I'm back from the engineering school. Their teaching workshop wants a bench-top assisted-lifting arm: the student swings the load about by hand, and a powered lift follows the hand up and down. It will serve lessons on force and motion control. The school's technician must be able to replace what wears with hand tools. Other schools have the same need, so plan on 40 a year.

What they need:
- **Load:** up to four of their own 1 kg weight plates, each 136 mm across and 14.5 mm thick with a 29 mm bore. The load holder must also bear 100 N standing on it, though the drive need not lift that.
- **Lift:** at least 450 mm of travel, at about 570 mm/s.
- **Reach:** plates carried out to 650 mm from the first pivot, over at least 160 degrees. Benches stand against different walls, so the working side must be changeable.
- **Rough use:** students lean on the handle with 150 N, downward or level. They also swing the loaded arm into the end of its range at 0.5 m/s, measured at the handle. Neither may damage it.
- **Emergency stop or power cut:** the load may sink, but no faster than 200 mm/s.
- **Life:** 50,000 loaded swings, indoors and dry.
- **Fixing:** four M10 threads on a 170 mm square, already in the bench top.
- **Size and mass:** never higher than 1.8 m above the bench, and under 32 kg without plates, so that two people can carry it in.
- **Connections:** 230 V mains, and USB to a classroom computer.

Price: a middle product. The school will pay for sound motion, but not for industrial ratings.

Our side: we are a small sheet-metal, welding and machining shop. There is no money for moulds or casting patterns, and our weldments stray by a few tenths of a millimetre.

**Design reasoning**

**What hangs on the first pivot**

1. **Load cases.** I estimate 2.4 kg for the first link, 7 kg for the second with its drive, and 5.2 kg for the empty lift. With the arm straight and four plates on, the shoulder carries 9.81 × (2.4 × 0.15 + 7 × 0.60 + 5.2 × 0.72 + 4 × 0.73) = 110 N·m. A hand pressing down with 150 N at 811 mm adds 122 N·m, so the worst case is 232 N·m. With 100 N on the holder in place of the plates it is about 155 N·m.

**Where to put the lift**

2. **Two hand-swung links, with the lift at their end.** The alternative is a carriage on the column that raises the whole arm. Its guide would take the hand's full 122 N·m with the arm's weight on top, and the motor would have to raise the links too. At the arm's end the grip is only 113 mm from the rail, so the same press gives 17 N·m. A level push on the lowered handle is worse, 150 × 0.635 = 95 N·m. Two blocks 100 mm apart take that with 0.95 kN each, so a size 15 ball rail, whose blocks bear several kN, is enough.

3. **Reach.** The pivots are 300 mm apart, and the lift's centre is 421 mm beyond the elbow. The plates stand 125 mm to one side, clear of the handle, and reach 732 mm with the arm straight. Each pivot swings 180°. The price is a hole in the middle: the plates cannot come nearer than about 456 mm.

4. **Column.** A 70 × 70 × 3 tube in S235 sees about 232,000 / 16,400 = 14 MPa. Three gussets spread the moment into an 8 mm base plate. The fourth face carries the control box.

**Pivots that stay free after welding**

5. **Pins and bushes.** Both pins have 20 mm journals in 42CrMo4. At 232 N·m the shoulder pin bends at 232,000 / 785 = 295 MPa. The stress rise at its root, about 1.5 times, makes that 440 MPa, and the quenched and tempered bar yields at about 750. There it has a 3 mm fillet and swells to a 24 mm press seat in a socket under the cap. A second 8 mm plate braces the socket's lower end. It is welded to the socket first, then to the column through slots in all four walls. Flanged polymer bushes, 54 mm apart, take 4.3 kN each, or 39 MPa on 5.5 mm of length against a rated 80. Their seats are reamed in line after welding, and 0.5 mm of end play covers the lugs' stray. Each lock nut clamps against a shoulder on its pin, so tightening it cannot bind the joint.

6. **End stops.** An M10 screw with a 13 mm head stands 25 mm from each pivot and runs in a curved slot in the lug. A stop further out would see less force, but would stick out where fingers go. Leaning sideways with 150 N gives 122 / 0.025 = 4.9 kN. The screw's root sees 4,900 × 5.25 / 53 = 485 MPa, and class 12.9 yields at 1,100. A polyurethane buffer meets the head first. After 12° more the head lands on steel, so the buffer is never crushed. Eight threads in the column cap move the working sector in 45° steps. For a larger change the whole column is turned on its bolt square, because its cables rise behind it.

**Lifting without a counterweight**

7. **Motor.** Lift and plates weigh 5.24 + 4 = 9.24 kg, or 91 N. A counterweight for the empty lift would save 51 N, but would hang another 33 N·m on the shoulder. I leave it out. A 150 W motor at 5 A gives about 148 mN·m. Through 15.88 : 1 at 75 % and a 17.2 mm pulley radius, that is 102 N. Twice the current gives 204 N for under a second.

8. **Belt, not screw.** A ball screw of 5 mm lead would need 6,840 rpm, and the controller drives the motor to 5,000. One of 10 mm lead, driven directly, would lift only 0.148 × 2π / 0.01 × 0.9 = 84 N. A 36-tooth pulley of 3 mm pitch feeds 108 mm a turn: 5,000 / 15.88 × 108 / 60 = 567 mm/s. The open belt is clamped at both ends of the profile. Two idlers lead it round the pulley, and one screw tensions it.

9. **Travel.** The profile is 815 mm long with a 700 mm rail. The two blocks span 142 mm, and 142 + 520 = 662 mm, so they stay on the rail over the full 520 mm. An adjustable shock absorber ends the travel at the bottom and a cellular buffer at the top.

**Reading the hand, not the load**

10. **Handle.** The load cell sits between grip and lift, and the plates bypass it. A cell that also carried the plates would see 39 N of load mixed with the hand's signal. Here a 2 kg cell is enough. The grip rolls on a 10 mm hardened rod with ball bushings, which takes the side force. A thin tongue passes only the vertical force to the cell. Beyond about 27 N, two set screws carry the grip.

**Power gone, load still up**

11. **Sinking.** The axis has no brake. A relay shorts the motor through 0.5 Ω whenever the stop line drops. The 91 N gives 98 mN·m at the motor. With 0.3 Ω of winding, 0.098 × 0.8 / 0.0295² = 90 rad/s, which is about 98 mm/s at the lift. At 5,000 rpm the contact closes on 524 × 0.0295 / 0.8 = 19 A for an instant, so the relay is a 16 A one that may make 30 A.

12. **Supply and cables.** A separate console holds the mains inlet, a 24 V supply, the fuses and the stop button. The controller sits in a box on the column with a USB socket. Cables run up inside the column, loop over the pivots and pass through ducts on the links. Only the cell's cable goes on through the energy chain.

**Making forty a year**

- Steel plates, lugs and gussets: laser-cut. Threads and fits follow after welding.
- Column, links and ducts: sawn tube, welded and powder-coated. The column is drilled and slotted and the links are notched first.
- Head, supports and clamps: milled 6061.
- Pins, shaft, grip, guide and post: turned. Pins and shaft are ground on their fits.
- Profile: sawn from a 6063 extrusion with its own slots and screw ports. It needs a die, though no mould.
- Boxes: folded 1.5 mm 5052 sheet.
- Bought: gearmotor, controller, rail, belt, pulley, coupling, bushes, cell, chain, absorber and electrics.

**Assembly and service**

1. Bolt down the column. Fit the shoulder pin, stop screw and thrust washer.
2. Press buffers and bushes into link 1, lower it on, and fit washer and nut.
3. Fit the elbow pin, stop screw and thrust washer to link 2, raise it into link 1, and fit washer and nut.
4. Build the lift on the bench: rail, head, belt, clamps, cover, top plate.
5. Screw the lift to link 2, then add gearmotor and chain.
6. Build the handle, then the load holder.
7. Fit and wire the boxes. Zero the cell, and zero the encoder on the bottom stop.

Motor, encoder and cell unplug. A worn buffer pushes out once its joint is parted. A screw puller with stepped washers, turned by spanners, is to come with the arm and draw worn bushes out and new ones in, but it isn't in the model yet.

**Check against the brief**

- Four plates: met by calculation, 91 N against 102 N continuous. Whether friction stays within the 11 N left is to be tested; if not, a controller rated above 5 A must replace this one. The plates fit, 58 mm high on a 98 mm post, 28 mm across in their 29 mm bore.
- 100 N on the holder: the shoulder pin holds, at 155,000 / 785 = 197 MPa, or about 300 at its root, against 750. The rest of the path is to be tested. The drive cannot hold it, since that needs 151 N.
- Travel: met, 520 mm, of which the last 25 mm downward presses the absorber.
- Speed: met, 567 mm/s.
- Reach and sector: met, 732 mm and 180°, movable in 45° steps.
- 150 N on the handle: pins, bushes and stop screws hold by calculation. Pressed down that hard, the lift sinks to its bottom stop, since the drive cannot hold hand and load together. Welds, rail screws and handle are to be tested.
- Swing into a stop at 0.5 m/s: with about 7.5 kg·m² at the shoulder, ½ × 7.5 × 0.62² = 1.4 J, against 2.9 J in the buffer. To be tested, because the buffer's stiffness is an estimate. Above roughly 0.7 m/s the head reaches steel, and a harder slam marks the seats.
- Sinking: met by calculation with four plates, about 98 mm/s against 200. With 100 N on the holder it is 98 × 151 / 91 = 163 mm/s cold. But a winding 100 K hotter has 0.42 Ω and the leads add about 0.06, so 163 × 0.98 / 0.8 = 200 mm/s, with nothing to spare. A 0.4 Ω resistor must replace the 0.5 Ω one, for 179 mm/s and 22 A at the relay. To be tested. A 1 Ω resistor would let the 100 N sink at 163 × 1.3 / 0.8 = 265 mm/s even cold.
- 50,000 swings: to be tested. The weakest place is the weld of the pin socket. With the cap alone it would last an estimated 100,000 swings at full reach. That is too little for a school, since a crack there drops the arm: twice the life is 2^(1/3) = 1.26 on stress, and weld practice asks about 1.35. The second plate lies 38 mm lower and gives by about 5 µm per kN, which is 38² / 5 = 290 N·m per milliradian of tilt. The cap has at most 2,000, even if its rim were rigidly clamped. So the second plate takes 290 / 2,290 = 13 % of the moment, and 1.26 / 0.87 = 1.45 is left on stress. That is an estimated 150,000 swings, which still rules out shift work. It clears 1.35 by only 7 %, on estimates, so the stress in both plates and their welds has to be worked out before release.
- Bench threads: met, 170 mm square.
- Height: met, about 1,580 mm at the top of the chain with the lift up.
- Mass: met, 28 kg by estimate, which leaves 4 kg for the console's bracket and the puller.
- 230 V and USB: met.
- Wear parts with hand tools: met for belt and buffers. Bushes need a press or a vice until the screw puller is drawn, and it must have washers for the pressed-in bearings too.
- Price: not costed. The extrusion die is the item to watch, and its share at 40 a year has to be reckoned with the rest before release.

A safe place for the console is missed. It must stand outside the swing, because a low lift can reach it where it is drawn. A bracket clamped to the bench must hang it below the front edge, lid outward, where the lift never comes, or a hand on its stop button can be crushed; whether the school's benches have room there has to be checked, and the clamp worked out for the thickness of their edge. The model that follows still lacks this bracket, which holds up its release.

design.py (build123d, millimetres) builds the pieces and their assembly, and ends with product, the parts list, where each made piece names the folder of its shop programs. Its other words: bodies: what moves as one, the first standing still; joins: how the copies of a body hold; joints: a tree, each at 0 in the pose drawn; holds_by: the pair that keeps a setting, or hand, or load; stops: copies that meet at the end of a range; loops: pins that close a linkage; couples: gears, screws, belts and cables; followers: pushed along until they touch; cables: drawn only; order: each copy with the way it comes from, and how far; show: about six seconds of the product at work; stands: false if it is held, hung or bolted down; mounted: what a wall, door or bench holds; beside: lies by the product; limp: a chain's hinge; carries: the load of its use; yearly: how many are made in a year; spec: the ratings, loads, sizes and flows of such a product; drives: what moves each axis; tools: tool points with their payload; unit: two parts of one bought reducer or screw. Part 1 of 4:

FILE: design.py
"""Assisted-lifting arm: a column, two hand-swung links and a belt-driven lift with a force-sensing handle."""

import math
from typing import NamedTuple

from build123d import *


# ---------------------------------------------------------------- column
BASE, BASE_T, BASE_R = 200, 8, 8
BASE_Y = -25  # the plate's centre lies in front of the column
BOLT_SQUARE, BOLT_L = 170, 20
COLUMN, COLUMN_R, COLUMN_TOP = 70, 6, 838
WALL = 3  # of column and links
PLATE_T = 8  # column cap, lugs and head plate
COLUMN_L = COLUMN_TOP - PLATE_T - BASE_T
GUSSET_W, GUSSET_H, GUSSET_T, GUSSET_LAND = 65, 450, 4, 4
OUTLET_Z, CABLE_HOLE, CLIP_Z = 750, 16, 805  # the cables leave the column's back, and a clip holds them
CLIP_D, CLIP_T, CLIP_REACH = 13, 1.5, 13

# ---------------------------------------------------------------- pivots and links
PIN_D, PIN_PLAY, PIN_PRESS, PIN_THREAD = 20, 0.04, 0.04, 19
SOCKET_D, SOCKET_SPIGOT, SOCKET_L = 35, 33, 50  # welded from under the cap
BRACE_Z, BRACE_SLOT = 4 - SOCKET_L, (30, 6)  # a second plate holds the socket's lower end, and is welded to the column through slots
PIN_SEAT, PIN_FILLET, COLLAR_D, COLLAR_T = 24, 3, 27, 3  # the shoulder pin swells under the cap's face, where the jib bends it most
COLLAR_SINK, SPIGOT_D = PIN_FILLET + COLLAR_T, 16
BUSH_D, BUSH_L, BUSH_FLANGE, THRUST_T = 23, 5.5, 30, 1.5  # the bush is 7 long with its flange
END_PLAY = 0.5  # more than the welded lugs stray
ELBOW_SCREW_L, ELBOW_CLEAR, ELBOW_CLEAR_L = 25, 9, 5  # the elbow pin's thread starts deep, so that its screw stretches over more than a diameter
STOP_R, STOP_SLOT, STOP_HEAD, STOP_THREAD, STOP_HOLES, SWING = 25, 14, 13, 10, 8, 180
STOP_SCREW_L, STOP_SEAT = 10, 0.8  # each end of the slot is let in to a seat of the head's own radius
STOP_GIVE, PAD_REACH = 12, 50  # degrees from where the stop screw meets a buffer: to its steel seat, and to the middle of the buffer's tail
PAD_POCKET, PAD_TAIL, PAD_PLAY, PAD_PRESS, PAD_NOSE_R = 8, 10, 0.5, 0.6, 2  # a buffer slides in its pocket, and is pressed in at its round tail
LINK, LINK_R = 60, 5
LINK_1, LINK_2 = 300, 310  # shoulder to elbow; elbow to the back of the head
TUBE_START, LUG_END = 25, 50  # from the pivot
LUG_SEAT = 23  # the lugs are let into the tube, this far above and below its middle
LUG_TOP = LUG_SEAT + PLATE_T
TOP_LUG_R, STOP_LUG_R, FORK_TAIL, FORK_R = 22, 36, 30, 15
STOP_LUG_BLEND = 15  # where the disc meets its tail, beside the stop's seats
END_PLATE_INSET = 4
END_PLATE_INSET_2 = 10  # in link 2, plate and weld lie behind the stop screw's tip
DUCT, DUCT_WALL, DUCT_R = 25, 2, 3
DUCT_1, DUCT_2 = (78, 222), (90, 260)  # from and to, along each link
TUBE_1_L, TUBE_2_L = LINK_1 - 2 * TUBE_START, LINK_2 - PLATE_T - TUBE_START
LINK_1_Z = COLUMN_TOP + THRUST_T + LUG_TOP
LINK_2_Z = LINK_1_Z - 2 * LUG_TOP - THRUST_T - END_PLAY
PIN_SHOULDER = 2 * THRUST_T + 2 * LUG_TOP  # above the face that carries the thrust washer
ELBOW = -90

# ---------------------------------------------------------------- drive head: origin on the pulley's axis, x forward, y toward the motor
HEAD_BACK, HEAD_FRONT, HEAD_W, HEAD_H = -40, 48, 68, 150
COVER_T, POCKET_DEPTH = 10, 20
COVER_Y = HEAD_W / 2 - COVER_T
POCKET_Y = COVER_Y - POCKET_DEPTH
BELT_Y = POCKET_Y + POCKET_DEPTH / 2
BELT_PITCH, BELT_W, BELT_BACK = 3, 15, 1.2  # HTD 3M
TOOTH_H, TOOTH_R, TOOTH_ROOT = 1.2, 0.87, 0.3  # the belt's teeth, HTD 3M
GAP_H, GAP_R, GAP_FLANK, GAP_LIP = 1.28, 0.91, 15, 0.3  # the pulley's gaps, HTD 3M
TEETH, PULLEY_D, PULLEY_W, PULLEY_BORE = 36, 33.6, 17, 18
FEED = TEETH * BELT_PITCH
FLANGE_D, FLANGE_T, FLANGE_HUB = 39, 1, 0.5
PULLEY_KEY, HUB_KEY, GEARHEAD_KEY = (6, 14), (4, 10), (2, 14)  # width and length, DIN 6885 A
KEY_SEAT, KEYWAY = {6: 3.5, 4: 2.5, 2: 1.2}, {6: 2.8, 4: 1.8, 2: 1}  # their depths in shaft and hub, by width
MAIN_BEARING, MAIN_LIP, LIP_D = (17, 30, 7), 1.5, 27  # 6903
IDLER_BEARING, IDLER_D, IDLER_W, IDLER_FLOAT = (6, 19, 6), 30, 16, 0.4  # 626
SPACER_D, SPACER_T = 10, (POCKET_DEPTH - IDLER_W - IDLER_FLOAT) / 2
IDLER_PIN_L, IDLER_PIN_IN, IDLER_PIN_COVER = 32, 7, 6  # an h8 pin, on which the inner rings find their own places
SHAFT_COLLAR, SHAFT_NECK, SHAFT_END, SHAFT_END_L = 21, 14, 12, 12
BELT_GROOVE_X, POCKET_R, IDLER_ROOM = 41, 25, 18  # the belt goes in over the pulley's flange
HOUSING, HOUSING_R, HOUSING_L, HOUSING_BORE, HOUSING_FLOOR = 58, 3, 86, 44, 8
HOUSING_PILOT, HOUSING_SCREWS = 2.7, 44  # the bearing behind the pilot floats by 0.3
HOUSING_PILOT_D, HOUSING_SHAFT_HOLE = MAIN_BEARING[1] - 0.06, 24
MOTOR_FLANGE_T, MOTOR_FLANGE_PILOT = 10, 2
MOTOR_FLANGE_PILOT_D, MOTOR_FLANGE_HOLE, GEARHEAD_SEAT = HOUSING_BORE - 0.06, 16, 2.5
GEARHEAD_Y = HEAD_W / 2 + HOUSING_L + MOTOR_FLANGE_T
GEARHEAD_D, GEARHEAD_L, ADAPTER_L, MOTOR_D, MOTOR_L, ENCODER_L = 42, 59, 4, 40, 71, 18
GEARHEAD_PILOT, GEARHEAD_PCD, GEARHEAD_SHAFT, GEARHEAD_SHAFT_L, GEAR_RATIO = 25, 32, 8, 25, 15.88
COUPLING_D, COUPLING_L, HUB_L, HUB_SCREW, HUB_THREAD = 30, 35, 11, 9.5, 4
COUPLING_Y = GEARHEAD_Y - GEARHEAD_SHAFT_L + HUB_L - COUPLING_L
HUB_KEY_Y = COUPLING_Y + HUB_L / 2
MOTOR_PLUG, ENCODER_PLUG = (10, 5), (15, 4)
SUPPRESSOR, SUPPRESSOR_Z = (18, 22, 16), 74  # in the motor's lead, on the back of the coupling housing
SUPPRESSOR_SCREWS, SUPPRESSOR_EAR, SUPPRESSOR_EAR_T = 28, 8, 3
MOTOR_SOCKET = Plane((-24, 0, MOTOR_L - 14), x_dir=(0, 0, -1), z_dir=(1, 0, 0)).location  # behind the motor, open toward the head
ENCODER_SOCKET = Plane((0, 23.8, 0), x_dir=(0, 0, -1), z_dir=(0, -1, 0)).location  # in the encoder's lug

# ---------------------------------------------------------------- lift: origin in the middle of the profile's lower end
PROFILE_D, PROFILE_W, PROFILE_L, PROFILE_WALL, PROFILE_EDGE = 42, 68, 815, 1.6, 1.5
PROFILE_X = HEAD_FRONT + 2 + PROFILE_D / 2  # from the pulley's axis
BACK, FRONT = -PROFILE_D / 2, PROFILE_D / 2
SLOT_Y, SLOT_MOUTH, SLOT_W, SLOT_LIP, SLOT_DEPTH = 15, 6, 11, 2, 7
SLOT_X, LINE_X, LINE_Y, LINE_W = 10, 17, 29, 1  # two slots in each side, and a fine groove each way from the front corners
WEB, WEB_NECK, PORT_X, PORT_D = 10, 3, (-4.5, 8.5), 4.2  # each web is necked between its two screw ports
RAIL_Y, RAIL_W, RAIL_H, RAIL_SINK = -SLOT_Y, 15, 10, 3  # size 15 ball rail
RAIL_Z, RAIL_L, RAIL_PITCH, RAIL_GROOVE = 80, 700, 40, RAIL_W + 0.1
BLOCK_W, BLOCK_L, BLOCK_H, BLOCK_Z, BLOCK_HOLES = 32, 42, 16, 50, (25, 20)
BLOCK_X = PROFILE_X + BACK + RAIL_SINK - BLOCK_H
TOP_CAP_T, TOP_PLATE_T, TOP_PLATE_W, TOP_PLATE_BACK = 22, 8, 50, -58
LIFT_TOP = PROFILE_L + TOP_CAP_T + TOP_PLATE_T
LIFT_Z = LINK_2_Z - 330
DOWN, UP = 370, 150
ABSORBER_X, ABSORBER_D, ABSORBER_L, ABSORBER_STROKE, BUTTON_T = -44, 20, 82, 25, 10
ABSORBER_Z = LINK_2_Z + HEAD_H / 2 - LIFT_Z + DOWN + BUTTON_T  # the lower end of its body
BUFFER_AT, BUFFER_D, BUFFER_L, BUFFER_STUD = (-47, 16), 25, 40, 12  # it gives 18 under 700 N, and stops a full-speed overrun at the top
BUFFER_POST_D, BUFFER_POST_L = 20, LINK_2_Z - HEAD_H / 2 - LIFT_Z - UP - BUFFER_L  # the buffer meets the head at the top of the travel
CLAMP_L, CLAMP_GRIP, CLAMP_W, CLAMP_LAND, CLAMP_PLATE_T, CLAMP_TEETH = 49, 29, 31, 6.2, 4, 9
GROOVE_D, GROOVE_SINK, GROOVE_LIP, GROOVE_START = 2, 0.3, 0.2, 2  # the clamps' grooves; their lips clear the roots of the belt's teeth
CLAMP_CHANNEL, CLAMP_LIP = BELT_W + 0.2, 0.8
CLAMP_H = CLAMP_LAND + BELT_BACK + CLAMP_PLATE_T
ANCHOR_Z = BUFFER_POST_L + BUFFER_L / 4  # its mouth lies deeper than the buffer can give
BELT_SPAN = 236  # pitches, from the first groove of one clamp to that of the other
TENSIONER_Z = ANCHOR_Z + BELT_SPAN * BELT_PITCH - 2 * GROOVE_START
IDLER_X = PROFILE_X + BACK - CLAMP_LAND - BELT_BACK - IDLER_D / 2
IDLER_Z = PULLEY_D / 2 + BELT_BACK + IDLER_D / 2

# ---------------------------------------------------------------- energy chain
CHAIN_PITCH, CHAIN_H, CHAIN_W, CHAIN_INSIDE, CHAIN_PIN, CHAIN_NOSE = 20, 19, 24, 14, 8, 8
CHAIN_BEND, CHAIN_PLAY = 30, 0.1  # degrees: the most that a link bends, and the little that its stops give; it does not bend back
CHAIN_RISE, CHAIN_BOW, CHAIN_FALL = 27, (15, 17, 20, 23, 30, 23, 20, 17, 15), 5  # straight links up, the bends of the bow, straight links down
CHAIN_LEAN = [0] * CHAIN_RISE + [sum(CHAIN_BOW[:k]) for k in range(1, len(CHAIN_BOW))] + [180] * CHAIN_FALL  # both runs stand plumb
CHAIN_X = -39  # where it rises, from the pulley's axis
CHAIN_TOP_X = CHAIN_X + sum(CHAIN_PITCH * math.sin(math.radians(a)) for a in CHAIN_LEAN) - PROFILE_X
CHAIN_STILL = 16  # the lowest links never reach the bow
FOOT_H, FOOT_T, FOOT_W, FOOT_TOE, FOOT_SCREWS = 20, 4, 30, 24, (17, 6)

# ---------------------------------------------------------------- handle, load holder and discs
GRIP_X, HANDLE_W, LOWER_T, LOWER_TIP_R, REAR_T = 90, 40, 6, 16, 8
UPPER_Z, UPPER_T, UPPER_TIP_R = 133, 30, 17
TAIL_W, TAIL_R = 32, 8  # the lower support's tail carries the buffer
CELL_L, CELL_W, CELL_H, CELL_SPAN, CELL_HOLES, CELL_THREAD = 45, 15, 18, 35, 7, 8
CELL_X, CELL_ROOF, CELL_SPACER_T, CELL_POCKET_W = 36, 7, 2, 19
CELL_END = CELL_L - CELL_SPAN  # each solid end; a spacer of this length keeps the flexure free
CELL_Z = UPPER_Z + UPPER_T - CELL_ROOF - CELL_SPACER_T - CELL_H
CELL_CABLE_Z, CELL_CABLE_HOLE, CELL_BUSH_L = CELL_Z + CELL_H / 2, 10, 10
CELL_PLUG_D, CELL_PLUG_L = 7, 14  # each half of an in-line connector
TONGUE_T, TONGUE_REACH, TONGUE_PLAY = 2, 10, 0.2  # it lies in the grip washer's groove, and hands the cell the upright force alone
TONGUE_Z = CELL_Z - CELL_SPACER_T - TONGUE_T
SLEEVE_D, GRIP_Z, GRIP_RIM, GRIP_WASHER_T = 30, 2, 2, 3
GRIP_D, GRIP_BORE, SLEEVE_BORE = 24, 16, 23
GRIP_L = TONGUE_Z - TONGUE_PLAY - GRIP_WASHER_T - GRIP_Z
WASHER_SPIGOT_L, WASHER_NECK, WASHER_RIM, WASHER_RIM_T, WASHER_BORE = 6, 16, 24, 2, 11
WASHER_ROOM_D, WASHER_ROOM_H = WASHER_RIM + 2, 5  # in the upper support
BUSHING = (10, 19, 30)  # two ball bushings, which roll along the guide and round it
GUIDE_D, GUIDE_SEAT_T, GUIDE_IN = BUSHING[0], 2, 11  # a ground rod through the grip, which ties both supports together
GUIDE_STUD, GUIDE_STUD_L, GUIDE_RELIEF = 6, 11, (4.4, 2)  # its upper end screws into the upper support
GUIDE_TOP = UPPER_Z + GUIDE_IN
SLOT_NUT_Z, SLOT_NUT_L = UPPER_Z - 10, 12
OVERLOAD_GAP, OVERLOAD_SCREW_L = 0.4, 6  # two set screws stop the grip, up and down, a little past the cell's 0.3 at full load
HOLDER_T, HOLDER_END, POST_Y, CAP_L, CAP_GAP, CAP_SCREWS = 20, 22, -125, 18, 1, 29
POST_D, POST_L, POST_COLLAR, POST_COLLAR_T, POST_SPIGOT = 28, 98, 42, 10, 20
DISCS, DISC_D, DISC_T, DISC_BORE, DISC_EDGE = 4, 136, 14.5, 29, 5.5
DISC_HUB, DISC_RIM, DISC_RECESS, DISC_SLOPE = 44, 116, 3.5, 3

# ---------------------------------------------------------------- control box and console
SHEET, BEND_R, CORNER_GAP = 1.5, 1.5, 0.3
BOX, BOX_LIP, BOX_Z = (265, 140, 40), 16, 238  # lying on its floor, its length along x
BOX_SCREWS, BOX_LID_SCREWS, BOX_CABLE_X = (240, 36), (230, 120), 55
LOCK_WASHER_T = 0.4  # serrated washers lock the short screws of the box and its lid
BOX_GLAND, BOX_USB = (-112, 20), (105, 20)
CONTROLLER, CONTROLLER_X, CONTROLLER_SCREWS = (83, 105, 24), -30, (68, 96)
SOCKETS = {"supply": (-1, -28), "usb": (-1, 28), "motor": (1, -28), "encoder": (1, 0), "signal": (1, 28)}  # side and place
POWER_PLUG, SIGNAL_PLUG, PLUG_IN, PLUG_OUT = (10, 10), (17, 7), 8, 10
BOARD, BOARD_T, BOARD_X, BOARD_SCREWS, STANDOFF_L = (56, 100), 1.6, 98, (48, 92), 6
BOARD_PLUGS = {"J1": (-22, 30), "J2": (-22, 4), "J3": (-13.5, -22), "J4": (-13.5, -11.5)}  # to the controller's inputs, the cell, the controller's bridge, the motor
TRIMMER_AT = (13.5, 15.5)  # on the board
CONSOLE, CONSOLE_LIP, CONSOLE_AT, CONSOLE_LID_T, FEET_T = (290, 190, 140), 20, (-243, 266), 2, 4
CONSOLE_LID_SCREWS, FEET = (246, 168), (250, 156)
BUTTON_HOLE, STOP_AT, LAMP_AT, STOP_TRAVEL = 22.3, (-85, -41), (-85, 39), 4
INLET, INLET_CUT, INLET_AT, INLET_DEPTH = (68, 34), (60, 28), (40, 27), 28
CONSOLE_GLAND, VENTS, VENT, VENT_PITCH, VENT_Z = (62, 25), 12, (4, 50), 14, 85
SUPPLY, SUPPLY_AT, SUPPLY_SCREWS = (215, 115, 30), (20, -15), (150, 50)
SUPPLY_THREAD, SUPPLY_WASHER_T = 3, 0.8  # the supply lets a screw in no further
SHUNT, SHUNT_AT, SHUNT_SCREWS = (94, 41, 35), (-10, 80), (87, 27)  # on the end wall
FUSE_HOLDER, FUSE_AT, FUSE_SCREWS, FUSE_PITCH = (44, 24, 3), (-30, 60), 36, 12
FUSE_D, FUSE_L, FUSE_Z = 5.2, 20, 8  # IEC 60127, 5 x 20
LUG_T, EARTH_WASHER_T, EARTH_NUT_T = 0.8, 0.5, 3.2
TERMINAL_AT, TERMINAL_SCREWS, EARTH_AT, LID_EARTH_AT = (70, 62), 14, (-115, -50), (-40, 60)

# ---------------------------------------------------------------- holes
X, Y, Z = Vector(1, 0, 0), Vector(0, 1, 0), Vector(0, 0, 1)
PITCH = {3: 0.5, 4: 0.7, 5: 0.8, 6: 1, 8: 1.25, 10: 1.5, 20: 1.5}
CLEARANCE = {3: 3.4, 4: 4.5, 5: 5.5, 6: 6.6, 10: 11}
COUNTERBORE = {3: 7, 4: 8, 5: 10}
COUNTERSINK = {3: 6.7, 4: 9, 5: 11.2}  # ISO 10642
CLINCH_HOLE, GLAND_HOLE = 4.2, 12.2
CUT, ON_FLOOR = Mode.SUBTRACT, (Align.CENTER, Align.CENTER, Align.MIN)


class Drilling(NamedTuple):
    """A hole from its mouth inward. kind: drilled, reamed or tapped. sink: how deep a screw's head lies in a counterbore."""

    at: tuple
    along: Vector
    d: float
    depth: float
    kind: str = "drilled"
    through: bool = True
    counterbore: float = 0
    sink: float = 0
    countersink: float = 0

    @property
    def core(self):
        """Diameter and depth of the drill under a thread."""
        return round(self.d - PITCH[self.d], 1), self.depth + (0 if self.through else 3 * PITCH[self.d])

    @property
    def seat(self):
        """Where its screw stands."""
        return Plane(Vector(self.at) + self.along * self.sink, z_dir=-self.along).location


def for_screw(at, along, size, depth, sink=0, flush=False):
    return Drilling(at, along, CLEARANCE[size], depth, counterbore=COUNTERBORE[size] if sink else 0, sink=sink, countersink=COUNTERSINK[size] if flush else 0)


def tapped(at, along, size, depth, through=False):
    return Drilling(at, along, size, depth, "tapped", through)


def reamed(at, along, d, depth, through=True):
    return Drilling(at, along, d, depth, "reamed", through, countersink=d + 0.8)


def corners(a, b, centre=(0, 0)):
    return [(centre[0] + i * a / 2, centre[1] + j * b / 2) for i in (-1, 1) for j in (-1, 1)]


def polar(r, degrees):
    return r * math.cos(math.radians(degrees)), r * math.sin(math.radians(degrees))


BOLT_HOLES = [for_screw((x, y, BASE_T), -Z, 10, BASE_T) for x, y in corners(BOLT_SQUARE, BOLT_SQUARE, (0, BASE_Y))]
COLUMN_HOLES = [tapped((x, COLUMN / 2, z - BASE_T), -Y, 3, WALL, True) for z, x in (*corners(*BOX_SCREWS, (BOX_Z, 0)), (CLIP_Z, CLIP_REACH))]
COLUMN_HOLES += [Drilling((0, COLUMN / 2, z - BASE_T), -Y, CABLE_HOLE, WALL) for z in (BOX_Z + BOX_CABLE_X, OUTLET_Z)]
SECTOR_HOLES = [tapped((*polar(STOP_R, 360 * k / STOP_HOLES), PLATE_T), -Z, STOP_THREAD, PLATE_T, True) for k in range(STOP_HOLES)]
SOCKET_BORE = reamed((0, 0, -COLLAR_SINK), -Z, PIN_SEAT, SOCKET_L - COLLAR_SINK)
BUSH_SEAT = reamed((0, 0, PLATE_T), -Z, BUSH_D, PLATE_T)
HANGER_HOLES = [reamed((0, 0, PLATE_T), -Z, PIN_D, PLATE_T), tapped((STOP_R, 0, PLATE_T), -Z, STOP_THREAD, PLATE_T, True)]
SPIGOT_SEAT = reamed((0, 0, PLATE_T), -Z, SPIGOT_D, PLATE_T)
ELBOW_THREAD = Drilling((0, 0, 0.5 - 2 * LUG_TOP), Z, 8, ELBOW_CLEAR_L + 18, "tapped", through=False, counterbore=ELBOW_CLEAR, sink=ELBOW_CLEAR_L)

HEAD_SCREWS, HEAD_DOWELS, DOWEL_D, DOWEL_L, DOWEL_IN = corners(30, 120), [(BELT_Y, -46), (BELT_Y, 46)], 5, 16, 9  # y and z
COVER_SCREWS, IDLERS = corners(42, 124, (11, 0)), [(IDLER_X, -IDLER_Z), (IDLER_X, IDLER_Z)]  # x and z
HEAD_PLATE_HOLES = [for_screw((y, z, 0), Z, 6, PLATE_T) for y, z in HEAD_SCREWS]
HEAD_PLATE_DOWELS = [reamed((y, z, PLATE_T), -Z, DOWEL_D, PLATE_T) for y, z in HEAD_DOWELS]
BLOCK_SCREW_HOLES = [for_screw((HEAD_BACK, y, z), X, 3, BLOCK_X - HEAD_BACK, sink=BLOCK_X - HEAD_BACK - 26.5) for s in (-1, 1) for y, z in corners(*BLOCK_HOLES, (RAIL_Y, s * BLOCK_Z))]
HEAD_HOLES = [
    *BLOCK_SCREW_HOLES,
    *[tapped((HEAD_BACK, y, z), X, 6, 14) for y, z in HEAD_SCREWS],
    *[reamed((HEAD_BACK, y, z), X, DOWEL_D, DOWEL_IN, False) for y, z in HEAD_DOWELS],
    *[tapped((x, COVER_Y, z), -Y, 5, 13) for x, z in COVER_SCREWS],
    *[reamed((x, POCKET_Y, z), -Y, IDLER_BEARING[0], IDLER_PIN_IN, False) for x, z in IDLERS],
    *[tapped((CHAIN_X + FOOT_SCREWS[0], s * FOOT_SCREWS[1], HEAD_H / 2), -Z, 4, 7.5) for s in (-1, 1)],
]
COVER_HOLES = [for_screw((x, COVER_T, z), -Y, 5, COVER_T, sink=5.5) for x, z in COVER_SCREWS]
COVER_SUNK_HOLES = [for_screw((x, 0, z), Y, 5, COVER_T, flush=True) for x, z in corners(HOUSING_SCREWS, HOUSING_SCREWS)]
COVER_PIN_HOLES = [reamed((x, 0, z), Y, IDLER_BEARING[0], IDLER_PIN_COVER, False) for x, z in IDLERS]
HOUSING_HOLES = [tapped((x, y, z), along, 5, 13) for z, along in ((0, Z), (HOUSING_L, -Z)) for x, y in corners(HOUSING_SCREWS, HOUSING_SCREWS)]
HOUSING_KEYHOLE = Drilling((-HUB_SCREW, HOUSING / 2, COUPLING_Y + HUB_L / 2 - HEAD_W / 2), -Y, 8, 12)  # the key reaches the hub's screw
CLIP_HOLE = tapped((-HOUSING / 2, 0, 30), X, 3, 7.2, True)
SUPPRESSOR_THREADS = [tapped((-HOUSING / 2, s * SUPPRESSOR_SCREWS / 2, SUPPRESSOR_Z), X, 3, 6) for s in (-1, 1)]
SUPPRESSOR_HOLES = [for_screw((s * SUPPRESSOR_SCREWS / 2, 0, SUPPRESSOR_EAR_T), -Z, 3, SUPPRESSOR_EAR_T) for s in (-1, 1)]
MOTOR_FLANGE_HOLES = [for_screw((x, y, MOTOR_FLANGE_T), -Z, 5, MOTOR_FLANGE_T, sink=5.5) for x, y in corners(HOUSING_SCREWS, HOUSING_SCREWS)]
GEARHEAD_HOLES = [for_screw((*polar(GEARHEAD_PCD / 2, 90 * k), -MOTOR_FLANGE_PILOT), Z, 4, MOTOR_FLANGE_PILOT + MOTOR_FLANGE_T, sink=6) for k in range(4)]

PORTS = [(x, s * SLOT_Y) for x in PORT_X for s in (-1, 1)]
RAIL_HOLES = list(range(RAIL_PITCH // 4, RAIL_L, RAIL_PITCH))
ANCHOR_HOLES = [for_screw((x, 0, CLAMP_H), -Z, 4, CLAMP_H, sink=4.5) for x in (CLAMP_GRIP + 5.5, CLAMP_L - 5.5)]
PROFILE_BACK_HOLES = [tapped((BACK, BELT_Y, ANCHOR_Z - h.at[0]), X, 4, 10.5) for h in ANCHOR_HOLES]
PROFILE_END_HOLES = [tapped((x, y, z), along, 5, 22) for z, along in ((0, Z), (PROFILE_L, -Z)) for x, y in PORTS]
PROFILE_CABLE_HOLE = Drilling((FRONT, 0, CELL_CABLE_Z), -X, CELL_CABLE_HOLE, PROFILE_WALL)
TOP_CAP_HOLES = [for_screw((x, y, TOP_CAP_T), -Z, 5, TOP_CAP_T) for x, y in PORTS] + [Drilling((CHAIN_TOP_X, 0, TOP_CAP_T), -Z, 10, TOP_CAP_T)]
TOP_SCREW_HOLES = [for_screw((x, y, TOP_PLATE_T), -Z, 5, TOP_PLATE_T, sink=5.2) for x, y in PORTS]
TENSION_HOLE = for_screw((BACK - CLAMP_LAND, BELT_Y, TOP_PLATE_T), -Z, 5, TOP_PLATE_T)
TOP_PLATE_HOLES = [
    *TOP_SCREW_HOLES,
    TENSION_HOLE,
    Drilling((CHAIN_TOP_X, 0, TOP_PLATE_T), -Z, 10, TOP_PLATE_T),
    tapped((ABSORBER_X, 0, TOP_PLATE_T), -Z, ABSORBER_D, TOP_PLATE_T, True),  # M20 x 1.5
    *[tapped((CHAIN_TOP_X + FOOT_SCREWS[0], s * FOOT_SCREWS[1], TOP_PLATE_T), -Z, 4, TOP_PLATE_T, True) for s in (-1, 1)],
]
CLAMP_SCREWS = corners(14, 22, (CLAMP_GRIP / 2, 0))
CLAMP_GROOVES = [GROOVE_START + BELT_PITCH * k for k in range(CLAMP_TEETH)]
CLAMP_THREADS = [tapped((x, y, CLAMP_LAND), -Z, 3, CLAMP_LAND, True) for x, y in CLAMP_SCREWS]
CLAMP_PLATE_HOLES = [for_screw((x, y, CLAMP_PLATE_T), -Z, 3, CLAMP_PLATE_T + CLAMP_LIP, flush=True) for x, y in CLAMP_SCREWS]
TENSION_THREAD = tapped((CLAMP_L, 0, CLAMP_LAND), -X, 5, 15)

REAR_FEET, REAR_TIES = [(FRONT + REAR_T / 2, s * 12) for s in (-1, 1)], corners(29, 15, (0, UPPER_Z + UPPER_T / 2))
REAR_FOOT_HOLES = [for_screw((x, y, -LOWER_T), Z, 4, LOWER_T, flush=True) for x, y in REAR_FEET]
GUIDE_HOLE = for_screw((GRIP_X, 0, -LOWER_T), Z, 5, LOWER_T, flush=True)
GUIDE_THREAD = tapped((0, 0, -GUIDE_SEAT_T), Z, 5, 10)
GUIDE_BORE = Drilling((GRIP_X, 0, WASHER_ROOM_H), Z, GUIDE_D, GUIDE_IN - WASHER_ROOM_H, countersink=GUIDE_D + 0.8)
GUIDE_STUD_HOLE = tapped((GRIP_X, 0, GUIDE_IN), Z, GUIDE_STUD, GUIDE_STUD_L + 1.5)
DOWN_STOP_HOLE = tapped((GRIP_X - 11.5, 0, -LOWER_T), Z, 4, LOWER_T, True)
UP_STOP_HOLE = tapped((GRIP_X + 9.5, 0, WASHER_ROOM_H), Z, 4, 8)
UP_STOP_KEYHOLE = Drilling((*UP_STOP_HOLE.at[:2], UPPER_T), -Z, UP_STOP_HOLE.core[0], UPPER_T / 2)
BUFFER_HOLE = for_screw((*BUFFER_AT, -LOWER_T), Z, 5, LOWER_T, flush=True)
BUFFER_POST_THREADS = [tapped((0, 0, 0), Z, 5, 13), tapped((0, 0, BUFFER_POST_L), -Z, 6, BUFFER_STUD + 2)]
LOWER_HOLES = [*REAR_FOOT_HOLES, GUIDE_HOLE, DOWN_STOP_HOLE, BUFFER_HOLE, *[for_screw((x, y, -LOWER_T), Z, 5, LOWER_T) for x, y in PORTS]]
REAR_SLOT_HOLES = [for_screw((FRONT + REAR_T, s * SLOT_Y, SLOT_NUT_Z), -X, 3, REAR_T, flush=True) for s in (-1, 1)]
REAR_TIE_HOLES = [for_screw((FRONT, y, z), X, 4, REAR_T, sink=4.4) for y, z in REAR_TIES]
REAR_HOLES = [*REAR_TIE_HOLES, *REAR_SLOT_HOLES, Drilling((FRONT, 0, CELL_CABLE_Z), X, CELL_CABLE_HOLE, REAR_T), *[tapped((x, y, 0), Z, 4, 12) for x, y in REAR_FEET]]
CELL_SCREW_SINK = 3
CELL_SCREW_HOLES = [for_screw((CELL_X, s * CELL_HOLES / 2, UPPER_T - CELL_SCREW_SINK), -Z, 3, CELL_ROOF - CELL_SCREW_SINK) for s in (-1, 1)]
UPPER_THREADS = [tapped((FRONT + REAR_T, y, z - UPPER_Z), X, 4, 8) for y, z in REAR_TIES]
HOLDER_HOLES = [for_screw((x, y, 0), Z, 5, HOLDER_T, sink=5.5) for x, y in PORTS]
HOLDER_THREADS = [tapped((s * CAP_SCREWS / 2, POST_Y + CAP_GAP / 2, HOLDER_T / 2), Y, 5, 13) for s in (-1, 1)]
CAP_HOLES = [for_screw((s * CAP_SCREWS / 2, -CAP_L, HOLDER_T / 2), Y, 5, CAP_L - CAP_GAP / 2, sink=9) for s in (-1, 1)]

# ---------------------------------------------------------------- turned outlines, as (diameter, z) from the lower end up
JOURNAL = PIN_D - PIN_PLAY
SOCKET_OUTLINE = [(SOCKET_SPIGOT - 1, -SOCKET_L), (SOCKET_SPIGOT, 0.5 - SOCKET_L), (SOCKET_SPIGOT, BRACE_Z + PLATE_T), (SOCKET_D, BRACE_Z + PLATE_T), (SOCKET_D, -PLATE_T), (SOCKET_SPIGOT, -PLATE_T), (SOCKET_SPIGOT, -0.5), (SOCKET_SPIGOT - 1, 0)]


def pin_top(shoulder):
    """The journal's end, a relief, and M12 for the lock nut."""
    end = shoulder + PIN_THREAD
    return [(JOURNAL, shoulder - 1), (JOURNAL - 1, shoulder), (9.5, shoulder), (9.5, shoulder + 3), (12, shoulder + 3), (12, end - 1.2), (9.6, end)]


SHOULDER_PIN_OUTLINE = [
    (PIN_SEAT - 1, -SOCKET_L), (PIN_SEAT + PIN_PRESS, 2 - SOCKET_L), (PIN_SEAT + PIN_PRESS, -COLLAR_SINK), (COLLAR_D, -COLLAR_SINK), (COLLAR_D, -PIN_FILLET), (JOURNAL, -PIN_FILLET),
    *pin_top(PIN_SHOULDER + END_PLAY),
]
ELBOW_PIN_OUTLINE = [(SPIGOT_D - 1, 0.5 - 2 * LUG_TOP), (SPIGOT_D - PIN_PLAY, 1 - 2 * LUG_TOP), (SPIGOT_D - PIN_PLAY, PLATE_T - 2 * LUG_TOP), (JOURNAL - 0.6, PLATE_T - 2 * LUG_TOP), (JOURNAL, PLATE_T + 0.3 - 2 * LUG_TOP), *pin_top(PIN_SHOULDER + END_PLAY)]
BEARING_Y = MAIN_LIP - HEAD_W / 2  # the outer face of the bearing that shows
BEARING_SEAT, PULLEY_SEAT = MAIN_BEARING[0] + 0.01, PULLEY_BORE - 0.03
SHAFT_OUTLINE = [
    (BEARING_SEAT - 1, BEARING_Y - 1), (BEARING_SEAT, BEARING_Y - 0.5), (BEARING_SEAT, BEARING_Y + MAIN_BEARING[2]), (SHAFT_COLLAR, BEARING_Y + MAIN_BEARING[2]), (SHAFT_COLLAR, POCKET_Y),
    (PULLEY_SEAT, POCKET_Y), (PULLEY_SEAT, COVER_Y - 0.6), (BEARING_SEAT, COVER_Y - 0.1), (BEARING_SEAT, COVER_Y + MAIN_BEARING[2]), (SHAFT_NECK, COVER_Y + MAIN_BEARING[2] + 2),
    (SHAFT_NECK, COUPLING_Y), (SHAFT_END, COUPLING_Y), (SHAFT_END, COUPLING_Y + SHAFT_END_L - 0.5), (SHAFT_END - 1, COUPLING_Y + SHAFT_END_L),
]
FLANGE_OUTLINE = [(FLANGE_D, PULLEY_W / 2), (FLANGE_D, PULLEY_W / 2 + FLANGE_T), (SHAFT_COLLAR, PULLEY_W / 2 + FLANGE_T), (SHAFT_COLLAR, PULLEY_W / 2 + FLANGE_T + FLANGE_HUB)]
IDLER_OUTLINE = [(IDLER_D - 1, 0), (IDLER_D, 0.5), (IDLER_D, IDLER_W - 0.5), (IDLER_D - 1, IDLER_W)]
IDLER_SEAT = [(IDLER_BEARING[1] + 0.6, 0), (IDLER_BEARING[1] - 0.01, 0.3), (IDLER_BEARING[1] - 0.01, IDLER_BEARING[2]), (16, IDLER_BEARING[2])]
SPACER_BORE = 6.1
GRIP_OUTLINE = [(SLEEVE_D - 3, 0), (SLEEVE_D - 2, 0.5), (SLEEVE_D - 2, GRIP_RIM), (GRIP_D, GRIP_RIM), (GRIP_D, GRIP_L - 0.5), (GRIP_D - 1, GRIP_L)]
BUSHING_SEAT, WASHER_SPIGOT = BUSHING[1] - 0.01, BUSHING[1] + 0.04
GRIP_SEATS = [[(BUSHING[1] + 0.6, end), (BUSHING_SEAT, end + way * 0.3), (BUSHING_SEAT, end + way * depth), (GRIP_BORE, end + way * depth)][::way]
              for end, way, depth in ((0, 1, BUSHING[2]), (GRIP_L, -1, BUSHING[2] + WASHER_SPIGOT_L))]
WASHER_GROOVE = GRIP_WASHER_T + TONGUE_PLAY + TONGUE_T  # the height of its upper wall
GRIP_WASHER_OUTLINE = [
    (WASHER_SPIGOT - 0.6, -WASHER_SPIGOT_L), (WASHER_SPIGOT, 0.5 - WASHER_SPIGOT_L), (WASHER_SPIGOT, 0), (SLEEVE_D, 0), (SLEEVE_D, GRIP_WASHER_T),
    (WASHER_NECK, GRIP_WASHER_T), (WASHER_NECK, WASHER_GROOVE), (WASHER_RIM, WASHER_GROOVE), (WASHER_RIM, WASHER_GROOVE + WASHER_RIM_T),
]
GUIDE_OUTLINE = [
    (GUIDE_D - 1, -GUIDE_SEAT_T), (GUIDE_D, 0.5 - GUIDE_SEAT_T), (GUIDE_D, GUIDE_TOP - 0.5), (GUIDE_D - 1, GUIDE_TOP), (GUIDE_RELIEF[0], GUIDE_TOP), (GUIDE_RELIEF[0], GUIDE_TOP + GUIDE_RELIEF[1]),
    (GUIDE_STUD, GUIDE_TOP + GUIDE_RELIEF[1]), (GUIDE_STUD, GUIDE_TOP + GUIDE_STUD_L - 0.7), (GUIDE_STUD - 1.4, GUIDE_TOP + GUIDE_STUD_L),
]
BUFFER_POST_OUTLINE = [(BUFFER_POST_D - 1, 0), (BUFFER_POST_D, 0.5), (BUFFER_POST_D, BUFFER_POST_L - 0.5), (BUFFER_POST_D - 1, BUFFER_POST_L)]
POST_OUTLINE = [(POST_SPIGOT - 1, -HOLDER_T), (POST_SPIGOT, 0.5 - HOLDER_T), (POST_SPIGOT, 0), (POST_COLLAR, 0), (POST_COLLAR, POST_COLLAR_T), (POST_D, POST_COLLAR_T), (POST_D, POST_COLLAR_T + POST_L - 1.5), (POST_D - 3, POST_COLLAR_T + POST_L)]


# ---------------------------------------------------------------- features, added to the part that is being built
def block(x, y, z, mode=Mode.ADD):
    """A box between the limits x, y and z; a single number is a width about zero."""
    spans = [sorted(v) if isinstance(v, tuple) else (-v / 2, v / 2) for v in (x, y, z)]
    with Locations(tuple((a + b) / 2 for a, b in spans)):
        Box(*(b - a for a, b in spans), mode=mode)


def rod(at, along, d, length, mode=Mode.ADD):
    with Locations(Plane(at, z_dir=along)):
        Cylinder(d / 2, length, align=ON_FLOOR, mode=mode)


def drill(*holes):
    cutters = []
    for h in holes:
        mouth = Plane(h.at, z_dir=h.along)
        cutters.append(Solid.make_cylinder(h.d / 2, h.depth, mouth))
        if h.kind == "tapped" and not h.through:
            cutters.append(Solid.make_cylinder(h.core[0] / 2, h.core[1], mouth))
        if h.counterbore:
            cutters.append(Solid.make_cylinder(h.counterbore / 2, h.sink, mouth))
        if h.countersink:
            cutters.append(Solid.make_cone(h.countersink / 2, h.d / 2, (h.countersink - h.d) / 2, mouth))
    add(cutters, mode=CUT)


def figure(points, plane=Plane.XY):
    """A sketch through points (x, y), or (x, y, radius) at a round corner."""
    with BuildSketch() as sketch:
        with BuildLine():
            Polyline(*[p[:2] for p in points], close=True)
        make_face()
        for radius in sorted({p[2] for p in points if len(p) > 2}):
            wanted = [Vector(p[:2]) for p in points if p[2:] == (radius,)]
            fillet([v for v in sketch.vertices() if any((Vector(v) - w).length < 1e-6 for w in wanted)], radius)
    return plane * sketch.sketch


def turn(outline, inside=None, mode=Mode.ADD):
    """Revolves an outline about z. inside: a bore's diameter, or its own outline."""
    if not isinstance(inside, list):
        inside = [(inside or 0, outline[0][1]), (inside or 0, outline[-1][1])]
    points = dict.fromkeys((d / 2, z) for d, z in outline + inside[::-1])
    revolve(figure(list(points), Plane.XZ), Axis.Z, mode=mode)


def tapered(tip_x, tip_r, root_x, root_w):
    """A sketch that narrows from a straight root to a round tip."""
    run, half = abs(root_x - tip_x), root_w / 2
    lean = math.atan2(half, run) + math.acos(tip_r / math.hypot(run, half))
    x, y = tip_x + math.copysign(1, root_x - tip_x) * tip_r * math.cos(lean), tip_r * math.sin(lean)
    with BuildSketch() as sketch:
        with BuildLine():
            Polyline((x, y), (root_x, half), (root_x, -half), (x, -y))
            ThreePointArc((x, -y), (tip_x + math.copysign(tip_r, tip_x - root_x), 0), (x, y))
        make_face()
    return sketch.sketch


def square_tube(size, wall, radius, length, plane):
    with BuildSketch() as section:
        RectangleRounded(size, size, radius)
        RectangleRounded(size - 2 * wall, size - 2 * wall, radius - wall, mode=CUT)
    extrude(plane * section.sketch, length)


def hexagon(across, z, height, mode=Mode.ADD):
    with BuildSketch() as section:
        RegularPolygon(across / 2, 6, major_radius=False)
    extrude(Plane.XY.offset(z) * section.sketch, height, mode=mode)


def tray(size, lip):
    """A folded box, open above, with a lip turned in along each long wall."""
    (length, width, height), outer = size, BEND_R + SHEET
    x, y = length / 2, width / 2
    side = [(y, 0, outer), (y, height, outer), (y - lip, height), (y - lip, height - SHEET), (y - SHEET, height - SHEET, BEND_R), (y - SHEET, SHEET, BEND_R)]
    end = [(x, 0, outer), (x, height), (x - SHEET, height), (x - SHEET, SHEET, BEND_R)]
    for half, plane, reach in ((side, Plane.YZ, x - outer), (end, Plane.XZ, y - outer)):
        extrude(figure(half + [(-p[0], *p[1:]) for p in half[::-1]], plane), reach, both=True)
    for s in (-1, 1):  # wings close the upright corners
        block(length, (s * y, s * (y - SHEET)), (outer + 1, height - outer - 1))
        block((s * x, s * (x - SHEET)), width - 2 * (SHEET + CORNER_GAP), (outer + 1, height - outer - 1))


# ---------------------------------------------------------------- column
def make_base_plate():
    with BuildPart() as plate:
        with BuildSketch():
            with Locations((0, BASE_Y)):
                RectangleRounded(BASE, BASE, BASE_R)
            Circle(25, mode=CUT)  # vents the column
        extrude(amount=BASE_T)
        drill(*BOLT_HOLES)
    return plate.part


def make_column_tube():
    with BuildPart() as tube:
        square_tube(COLUMN, WALL, COLUMN_R, COLUMN_L, Plane.XY)
        for plane in (Plane.XZ, Plane.YZ):  # the slots show the edges of the socket's brace
            with BuildSketch(plane):
                with Locations((0, COLUMN_L + PLATE_T + BRACE_Z + PLATE_T / 2)):
                    SlotOverall(*BRACE_SLOT)
            extrude(amount=COLUMN, both=True, mode=CUT)
        drill(*COLUMN_HOLES)
    return tube.part


def make_gusset():
    with BuildPart() as gusset:
        extrude(figure([(GUSSET_LAND, 0), (GUSSET_W, 0), (GUSSET_W, GUSSET_LAND), (GUSSET_LAND, GUSSET_H), (0, GUSSET_H), (0, GUSSET_LAND)]), GUSSET_T, dir=Z)
    return gusset.part


def make_column_cap():
    with BuildPart() as cap:
        with BuildSketch():
            RectangleRounded(COLUMN, COLUMN, COLUMN_R)
            Circle(SOCKET_SPIGOT / 2 + 0.15, mode=CUT)
        extrude(amount=PLATE_T)
        drill(*SECTOR_HOLES)  # the stop screw shifts the sector in steps of 45 degrees
    return cap.part


def make_pin_socket():
    with BuildPart() as socket:
        turn(SOCKET_OUTLINE)
        rod((0, 0, 0), -Z, COLLAR_D + 0.5, COLLAR_SINK, CUT)
        drill(SOCKET_BORE)
    return socket.part


def make_socket_brace():
    with BuildPart() as brace:  # its edges are ground until it slides into the column
        with BuildSketch():
            RectangleRounded(COLUMN - 2 * WALL, COLUMN - 2 * WALL, COLUMN_R)
            Circle(SOCKET_SPIGOT / 2 + 0.15, mode=CUT)
        extrude(amount=PLATE_T)
    return brace.part


def make_shoulder_pin():
    with BuildPart() as pin:
        turn(SHOULDER_PIN_OUTLINE)
        fillet(pin.edges().filter_by(GeomType.CIRCLE).filter_by_position(Axis.Z, -PIN_FILLET, -PIN_FILLET).sort_by(SortBy.RADIUS)[0], PIN_FILLET)
    return pin.part


def make_elbow_pin():
    with BuildPart() as pin:
        turn(ELBOW_PIN_OUTLINE)
        drill(ELBOW_THREAD)
    return pin.part


# ---------------------------------------------------------------- links
def link_tube(length, notches):
    with BuildPart() as tube:
        square_tube(LINK, WALL, LINK_R, length, Plane.YZ)
        for notch in notches:
            for s in (-1, 1):
                block(notch, LINK, (s * LUG_SEAT, s * LINK / 2), CUT)
    return tube.part


def make_first_link_tube():
    return link_tube(TUBE_1_L, [(0, LUG_END - TUBE_START), (TUBE_1_L - LUG_END + TUBE_START, TUBE_1_L)])


def make_second_link_tube():
    return link_tube(TUBE_2_L, [(0, LUG_END - TUBE_START)])


def make_tube_end_plate():
    with BuildPart() as plate:
        Box(2 * LUG_SEAT, LINK - 2 * WALL, WALL, align=ON_FLOOR)
    return plate.part

def make_top_lug():
    with BuildPart() as lug:
        extrude(tapered(0, TOP_LUG_R, TUBE_START, LINK), PLATE_T, dir=Z)
        block((TUBE_START, LUG_END), LINK, (0, PLATE_T))
        drill(BUSH_SEAT)
    return lug.part


def pad_outline(width, tail):
    """A sketch that follows the stop screw's circle, from a flat nose against its head, at the end of the swing, to a round tail."""
    screw = 180 - SWING / 2
    nose, end = screw - math.degrees(math.asin(STOP_HEAD / 2 / STOP_R)), screw - PAD_REACH
    with BuildSketch() as sketch:
        Circle(STOP_R + width / 2)
        Circle(STOP_R - width / 2, mode=CUT)
        Polygon((0, 0), polar(STOP_LUG_R, end), polar(STOP_LUG_R, nose), align=None, mode=Mode.INTERSECT)
        fillet(sketch.vertices().sort_by(Axis.X)[:2], PAD_NOSE_R)
        with Locations(polar(STOP_R, end)):
            Circle(tail / 2)
    return sketch.sketch


def make_stop_lug():
    seat, spare = 180 - SWING / 2 - STOP_GIVE, math.degrees(STOP_SEAT / STOP_R)
    pocket = pad_outline(PAD_POCKET, PAD_TAIL)
    with BuildPart() as lug:
        with BuildSketch() as outline:
            Circle(STOP_LUG_R)
            Rectangle(LUG_END, LINK, align=(Align.MIN, Align.CENTER))
            fillet(outline.vertices().filter_by_position(Axis.X, 0, TUBE_START), STOP_LUG_BLEND)
            with BuildLine(mode=Mode.PRIVATE) as track:
                CenterArc((0, 0), STOP_R, seat + spare, 360 - 2 * (seat + spare))
            SlotArc(track.wire(), STOP_SLOT, mode=CUT)
            with Locations(polar(STOP_R, seat), polar(STOP_R, -seat)):
                Circle(STOP_HEAD / 2, mode=CUT)  # the steel on both sides of a pocket takes over before its buffer is crushed
            add([pocket, mirror(pocket, Plane.XZ, mode=Mode.PRIVATE)], mode=CUT)
        extrude(amount=PLATE_T)
        drill(BUSH_SEAT)
    return lug.part


def make_stop_buffer():
    with BuildPart() as pad:  # polyurethane of 98 Shore A, flush in the lug and of its colour
        extrude(pad_outline(PAD_POCKET - PAD_PLAY, PAD_TAIL + PAD_PRESS), PLATE_T, dir=Z)
    return pad.part


def fork_lug(*holes):
    with BuildPart() as lug:
        extrude(figure([(-FORK_TAIL, -LINK / 2, FORK_R), (LUG_END, -LINK / 2), (LUG_END, LINK / 2), (-FORK_TAIL, LINK / 2, FORK_R)]), PLATE_T, dir=Z)
        drill(*holes)
    return lug.part


def make_hanger_lug():
    return fork_lug(*HANGER_HOLES)


def make_bottom_lug():
    return fork_lug(SPIGOT_SEAT)


def duct(span):
    with BuildPart() as tube:
        square_tube(DUCT, DUCT_WALL, DUCT_R, span[1] - span[0], Plane.YZ)
    return tube.part


def make_first_duct():
    return duct(DUCT_1)


def make_second_duct():
    return duct(DUCT_2)


def make_head_plate():
    with BuildPart() as plate:
        with BuildSketch():
            RectangleRounded(HEAD_W, HEAD_H, 2)
        extrude(amount=PLATE_T)
        drill(*HEAD_PLATE_HOLES, *HEAD_PLATE_DOWELS)
    return plate.part


# ---------------------------------------------------------------- drive head
def belt_pocket(front):
    """The room for pulley, idlers and belt, in x and z, open toward the profile and at both ends."""
    x, z, end = IDLER_X - IDLER_ROOM, IDLER_Z + IDLER_ROOM, HEAD_H / 2 + front - HEAD_FRONT
    half = [(-POCKET_R, POCKET_R, POCKET_R - 1), (x, POCKET_R, 6), (x, z, 12), (BELT_GROOVE_X, z, 4), (BELT_GROOVE_X, end), (front, end)]
    return half + [(p[0], -p[1], *p[2:]) for p in half[::-1]]


def make_head_housing():
    with BuildPart() as head:
        block((HEAD_BACK, HEAD_FRONT), (-HEAD_W / 2, COVER_Y), HEAD_H)
        extrude(figure(belt_pocket(HEAD_FRONT), Plane.XZ.offset(-COVER_Y)), POCKET_DEPTH, dir=-Y, mode=CUT)
        block((BLOCK_X, HEAD_FRONT), (RAIL_Y - BLOCK_W / 2, RAIL_Y + BLOCK_W / 2 + 0.2), HEAD_H, CUT)  # the guide blocks bear on its outer wall
        drill(Drilling((0, POCKET_Y, 0), -Y, MAIN_BEARING[1], POCKET_Y - BEARING_Y, countersink=MAIN_BEARING[1] + 1))
        rod((0, BEARING_Y, 0), -Y, LIP_D, MAIN_LIP, CUT)
        drill(*HEAD_HOLES)
    return head.part


def make_head_cover():
    with BuildPart() as cover:
        block((HEAD_BACK, HEAD_FRONT), (0, COVER_T), HEAD_H)
        drill(Drilling((0, 0, 0), Y, MAIN_BEARING[1], COVER_T, countersink=MAIN_BEARING[1] + 1))
        drill(*COVER_HOLES, *COVER_SUNK_HOLES, *COVER_PIN_HOLES)
    return cover.part


def key_outline(size):
    with BuildSketch() as outline:
        SlotOverall(size[1], size[0], rotation=90)
    return outline.sketch


def key_seat(size, shaft, z):
    """The floor of a key's seat, on the +x side of a shaft along z."""
    return Plane.YZ.offset(shaft / 2 - KEY_SEAT[size[0]]) * Pos(0, z) * key_outline(size)


def make_pulley_shaft():
    with BuildPart() as shaft:
        turn(SHAFT_OUTLINE)
        extrude(key_seat(PULLEY_KEY, PULLEY_BORE, BELT_Y), PULLEY_KEY[0], mode=CUT)
        extrude(key_seat(HUB_KEY, SHAFT_END, HUB_KEY_Y), HUB_KEY[0], mode=CUT)
    return shaft.part


def make_idler():
    with BuildPart() as idler:
        turn(IDLER_OUTLINE, IDLER_SEAT + [(d, IDLER_W - z) for d, z in IDLER_SEAT[::-1]])
    return idler.part


def make_idler_spacer():
    return ring(SPACER_BORE, SPACER_D, SPACER_T)


def make_coupling_housing():
    with BuildPart() as housing:
        with BuildSketch():
            RectangleRounded(HOUSING, HOUSING, HOUSING_R)
        extrude(amount=HOUSING_L)
        rod((0, 0, 0), -Z, HOUSING_PILOT_D, HOUSING_PILOT)  # enters the cover and keeps the bearing
        drill(Drilling((0, 0, HOUSING_L), -Z, HOUSING_BORE, HOUSING_L - HOUSING_FLOOR, countersink=HOUSING_BORE + 1))
        rod((0, 0, -HOUSING_PILOT), Z, HOUSING_SHAFT_HOLE, HOUSING_L, CUT)
        drill(*HOUSING_HOLES, HOUSING_KEYHOLE, CLIP_HOLE, *SUPPRESSOR_THREADS)
    return housing.part


def make_motor_flange():
    with BuildPart() as flange:
        with BuildSketch():
            RectangleRounded(HOUSING, HOUSING, HOUSING_R)
        extrude(amount=MOTOR_FLANGE_T)
        rod((0, 0, 0), -Z, MOTOR_FLANGE_PILOT_D, MOTOR_FLANGE_PILOT)
        drill(Drilling((0, 0, MOTOR_FLANGE_T), -Z, GEARHEAD_PILOT, GEARHEAD_SEAT, countersink=GEARHEAD_PILOT + 0.6))  # takes the gearhead's pilot
        rod((0, 0, MOTOR_FLANGE_T), -Z, MOTOR_FLANGE_HOLE, MOTOR_FLANGE_T + MOTOR_FLANGE_PILOT, CUT)
        drill(*MOTOR_FLANGE_HOLES, *GEARHEAD_HOLES)
    return flange.part


# ---------------------------------------------------------------- lift
def profile_section(groove_w, groove_depth):
    """The outline and the three rooms of the extrusion."""
    side, root = PROFILE_W / 2, 0.5
    half_slot = [(-SLOT_MOUTH / 2, 0), (-SLOT_MOUTH / 2, SLOT_LIP), (-SLOT_W / 2, SLOT_LIP), (-SLOT_W / 2, SLOT_DEPTH)]
    slot = half_slot + [(-u, v) for u, v in half_slot[::-1]]
    line = [(-LINE_W / 2, 0), (0, LINE_W / 2), (LINE_W / 2, 0)]
    near = [
        (BACK, -side, PROFILE_EDGE), *[(u + s * SLOT_X, v - side, root) for s in (-1, 1) for u, v in slot], *[(u + LINE_X, v - side) for u, v in line],
        (FRONT, -side, PROFILE_EDGE), *[(FRONT - v, u - LINE_Y) for u, v in line], *[(FRONT - v, u - SLOT_Y, root) for u, v in slot],
    ]
    rail_slot = [(BACK + RAIL_SINK + v, RAIL_Y - u, root) if v else (BACK + groove_depth, RAIL_Y - u) for u, v in slot]  # each nut slides to its hole in the rail
    groove = [(BACK, RAIL_Y + groove_w / 2), (BACK + groove_depth, RAIL_Y + groove_w / 2), *rail_slot, (BACK + groove_depth, RAIL_Y - groove_w / 2), (BACK, RAIL_Y - groove_w / 2)]
    back, front, wall = BACK + RAIL_SINK + PROFILE_WALL, FRONT - PROFILE_WALL, PROFILE_WALL
    inner, outer, behind, beside = SLOT_Y - WEB / 2, SLOT_Y + WEB / 2, FRONT - SLOT_DEPTH - wall, SLOT_W / 2 + wall
    land, floor, between = SLOT_Y - RAIL_W / 2 - wall, side - SLOT_DEPTH - wall, SLOT_X - beside
    start, end = PORT_X[0] + WEB / 2, PORT_X[1] - WEB / 2
    neck = [[(start, SLOT_Y + s * WEB / 2), (start, SLOT_Y + s * WEB_NECK / 2), (end, SLOT_Y + s * WEB_NECK / 2), (end, SLOT_Y + s * WEB / 2)] for s in (-1, 1)]
    middle = [(BACK + wall, land), (back, land), (back, inner), *neck[0], (behind, inner), (behind, SLOT_Y - beside), (front, SLOT_Y - beside)]
    flank = [(back, outer), *neck[1], (behind, outer), (behind, SLOT_Y + beside), (front, SLOT_Y + beside), (front, floor), (between, floor), (between, side - wall), (-between, side - wall), (-between, floor), (back, floor)]
    under = back + SLOT_DEPTH
    round_slot = [[(back, SLOT_Y + s * beside), (under, SLOT_Y + s * beside), (under, SLOT_Y + s * WEB / 2)] for s in (-1, 1)]
    rail_middle, rail_flank = middle[:2] + round_slot[0] + middle[3:], round_slot[1] + flank[1:]
    rooms = [middle + [(x, -y) for x, y in rail_middle[::-1]], flank, [(x, -y) for x, y in rail_flank[::-1]]]
    return near + [(x, -y, *r) for x, y, *r in near[::-1]] + groove, [[(x, y, 0.8) for x, y in room] for room in rooms]


def make_profile():
    outline, rooms = profile_section(RAIL_GROOVE, RAIL_SINK)
    with BuildPart() as profile:
        extrude(figure(outline), PROFILE_L, dir=Z)
        for room in rooms:
            extrude(figure(room), PROFILE_L, dir=Z, mode=CUT)
        drill(*[Drilling((x, y, 0), Z, PORT_D, PROFILE_L) for x, y in PORTS])
        drill(*PROFILE_BACK_HOLES, *PROFILE_END_HOLES, PROFILE_CABLE_HOLE)
    return profile.part


def make_top_cap():
    with BuildPart() as cap:
        with BuildSketch():
            RectangleRounded(PROFILE_D, PROFILE_W, PROFILE_EDGE)
        extrude(amount=TOP_CAP_T)
        drill(*TOP_CAP_HOLES)
    return cap.part


def make_top_plate():
    with BuildPart() as plate:
        with BuildSketch():
            with Locations(((TOP_PLATE_BACK + FRONT) / 2, 0)):
                RectangleRounded(FRONT - TOP_PLATE_BACK, TOP_PLATE_W, PROFILE_EDGE)
        extrude(amount=TOP_PLATE_T)
        drill(*TOP_PLATE_HOLES)
    return plate.part
